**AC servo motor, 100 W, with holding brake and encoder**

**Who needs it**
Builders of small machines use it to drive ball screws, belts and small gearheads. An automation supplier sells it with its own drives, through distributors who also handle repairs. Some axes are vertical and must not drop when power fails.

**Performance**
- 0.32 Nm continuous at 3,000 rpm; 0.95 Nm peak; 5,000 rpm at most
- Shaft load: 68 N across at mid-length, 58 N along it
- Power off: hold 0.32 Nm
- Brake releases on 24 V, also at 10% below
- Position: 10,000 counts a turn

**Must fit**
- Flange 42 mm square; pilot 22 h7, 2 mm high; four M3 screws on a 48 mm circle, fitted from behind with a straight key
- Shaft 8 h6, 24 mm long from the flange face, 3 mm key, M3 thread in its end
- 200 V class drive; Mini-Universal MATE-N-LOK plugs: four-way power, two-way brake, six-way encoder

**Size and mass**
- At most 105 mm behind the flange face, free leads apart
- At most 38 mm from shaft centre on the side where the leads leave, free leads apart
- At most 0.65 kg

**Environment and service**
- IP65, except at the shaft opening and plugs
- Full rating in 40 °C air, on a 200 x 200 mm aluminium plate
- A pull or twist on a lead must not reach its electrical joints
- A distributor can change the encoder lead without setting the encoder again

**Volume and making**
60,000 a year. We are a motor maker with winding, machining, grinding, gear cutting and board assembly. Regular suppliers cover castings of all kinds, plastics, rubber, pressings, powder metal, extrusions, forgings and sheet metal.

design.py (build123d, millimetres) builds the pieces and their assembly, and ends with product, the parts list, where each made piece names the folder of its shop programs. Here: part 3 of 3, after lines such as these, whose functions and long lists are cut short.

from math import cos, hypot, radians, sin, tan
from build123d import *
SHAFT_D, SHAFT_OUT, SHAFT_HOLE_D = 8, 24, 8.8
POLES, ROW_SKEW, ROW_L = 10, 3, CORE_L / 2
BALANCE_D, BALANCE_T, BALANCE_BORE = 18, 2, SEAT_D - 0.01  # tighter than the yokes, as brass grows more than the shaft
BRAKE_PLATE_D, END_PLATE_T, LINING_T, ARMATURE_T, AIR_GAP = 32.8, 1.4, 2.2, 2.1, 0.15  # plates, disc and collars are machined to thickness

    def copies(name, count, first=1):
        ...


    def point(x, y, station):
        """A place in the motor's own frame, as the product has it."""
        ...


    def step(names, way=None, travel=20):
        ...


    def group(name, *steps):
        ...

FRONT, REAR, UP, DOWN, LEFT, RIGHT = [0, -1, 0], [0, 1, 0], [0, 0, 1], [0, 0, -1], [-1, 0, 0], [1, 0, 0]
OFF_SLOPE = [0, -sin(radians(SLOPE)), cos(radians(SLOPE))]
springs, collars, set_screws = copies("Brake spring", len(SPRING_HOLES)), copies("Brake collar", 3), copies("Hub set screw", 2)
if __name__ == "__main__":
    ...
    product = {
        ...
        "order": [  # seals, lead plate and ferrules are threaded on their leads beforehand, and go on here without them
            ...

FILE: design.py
            group("detector", step("Detector board-1"), step("Photodetector-1", REAR), step("Board header-1", REAR), step("Fixed mask-1", REAR)),
            group("base", step("Encoder base-1"), step("Shaft seal-1", FRONT), step("@detector", REAR)),
            group("disc", step("Disc hub-1"), step("Code disc-1", REAR)),
            group("emitter", step("Emitter-1"), step("Emitter washer-1", REAR)),
            group("main board", step("Main board-1"), step("Board socket-1", REAR), step("Header socket-1", FRONT), step("@emitter", FRONT)),
            group("cover", step("Encoder cover-1"), step("Cover ridge-1", UP)),
            step("Front bracket-1"), step("Spigot O-ring-1", REAR), step("@rotor", REAR, 40), step(copies("Bearing plate screw", 3), REAR, 75),
            step("@framed stator", REAR, 85), step("@rear end", REAR, 40), *[step(f"@tie bolt {k}", REAR, 70) for k in (1, 3, 2, 4)],
            step("Brake hub-1", REAR, 35), step("@brake", REAR, 35), step(copies("Brake screw", 3), REAR, 25), step("Brake lead plug-1", UP),
            step("@base", REAR), step(copies("Encoder screw", 3), REAR), step("@disc", REAR), step(set_screws[1], UP), step(set_screws[0], LEFT),
            step("Dust ring-1", REAR), step("@main board", REAR), step(copies("Board screw", 2), REAR), step("Board plug-1", UP),  # the encoder is now phased, live
            step("Cover gasket-1", REAR, 30), step("@cover", REAR, 30), step(copies("Cover screw", 4), REAR, 40),
            step("Earth washer-1", UP), step("Earth lug-1", UP), step("Earth screw-1", UP), step("Hood gasket-1", UP), step("Power lead ferrule-1", UP), step("Hood-1", UP), step(copies("Hood screw", 2), UP),
            step("Lead grommet-1", OFF_SLOPE), step("Encoder lead ferrule-1", OFF_SLOPE), step("Lead plate-1", OFF_SLOPE), step(copies("Lead plate screw", 2), OFF_SLOPE),
            step("Key-1", UP), step("Rating label-1", RIGHT), step(["Power plug-1", "Brake plug-1", "Encoder plug-1"], UP),
        ],
        "show": [{"move": {"brake": AIR_GAP}, "seconds": 0.4}, {"move": {"shaft": 90}, "seconds": 0.7}, {"move": {"shaft": -90}, "seconds": 0.9},
                 {"move": {"shaft": 1080}, "seconds": 2.6}, {"move": {"shaft": 720}, "seconds": 1}, {"move": {"brake": 0}, "seconds": 0.4}],
        "tolerances": {  # the press fits on the shaft's h6 seat
            "Rotor yoke": {"features": [{"at": [0, 0, ROW_L / 2], "size": "H6"}]},
            "Balance ring": {"features": [{"at": [0, 0, BALANCE_T / 2], "size": "H7"}]},
        },
        "stands": False,
        "mounted": ["Front bracket-1"],
        "spec": {
            "grams": 575,
            "volts": 200, "watts": 100, "ip": 65,  # watts at the shaft; the shaft's opening and the plugs are not sealed
            "mates": [["Front bracket-1", "PCD 48"], ["Shaft-1", "M3"]],
            "loads": [{"on": "Shaft-1", "newtons": 68, "way": DOWN, "at": point(0, 0, -SHAFT_OUT / 2)}, {"on": "Shaft-1", "newtons": 58, "way": REAR, "at": point(0, 0, -SHAFT_OUT)}, {"joint": "shaft", "newton_metres": 0.95}],
        },
    }
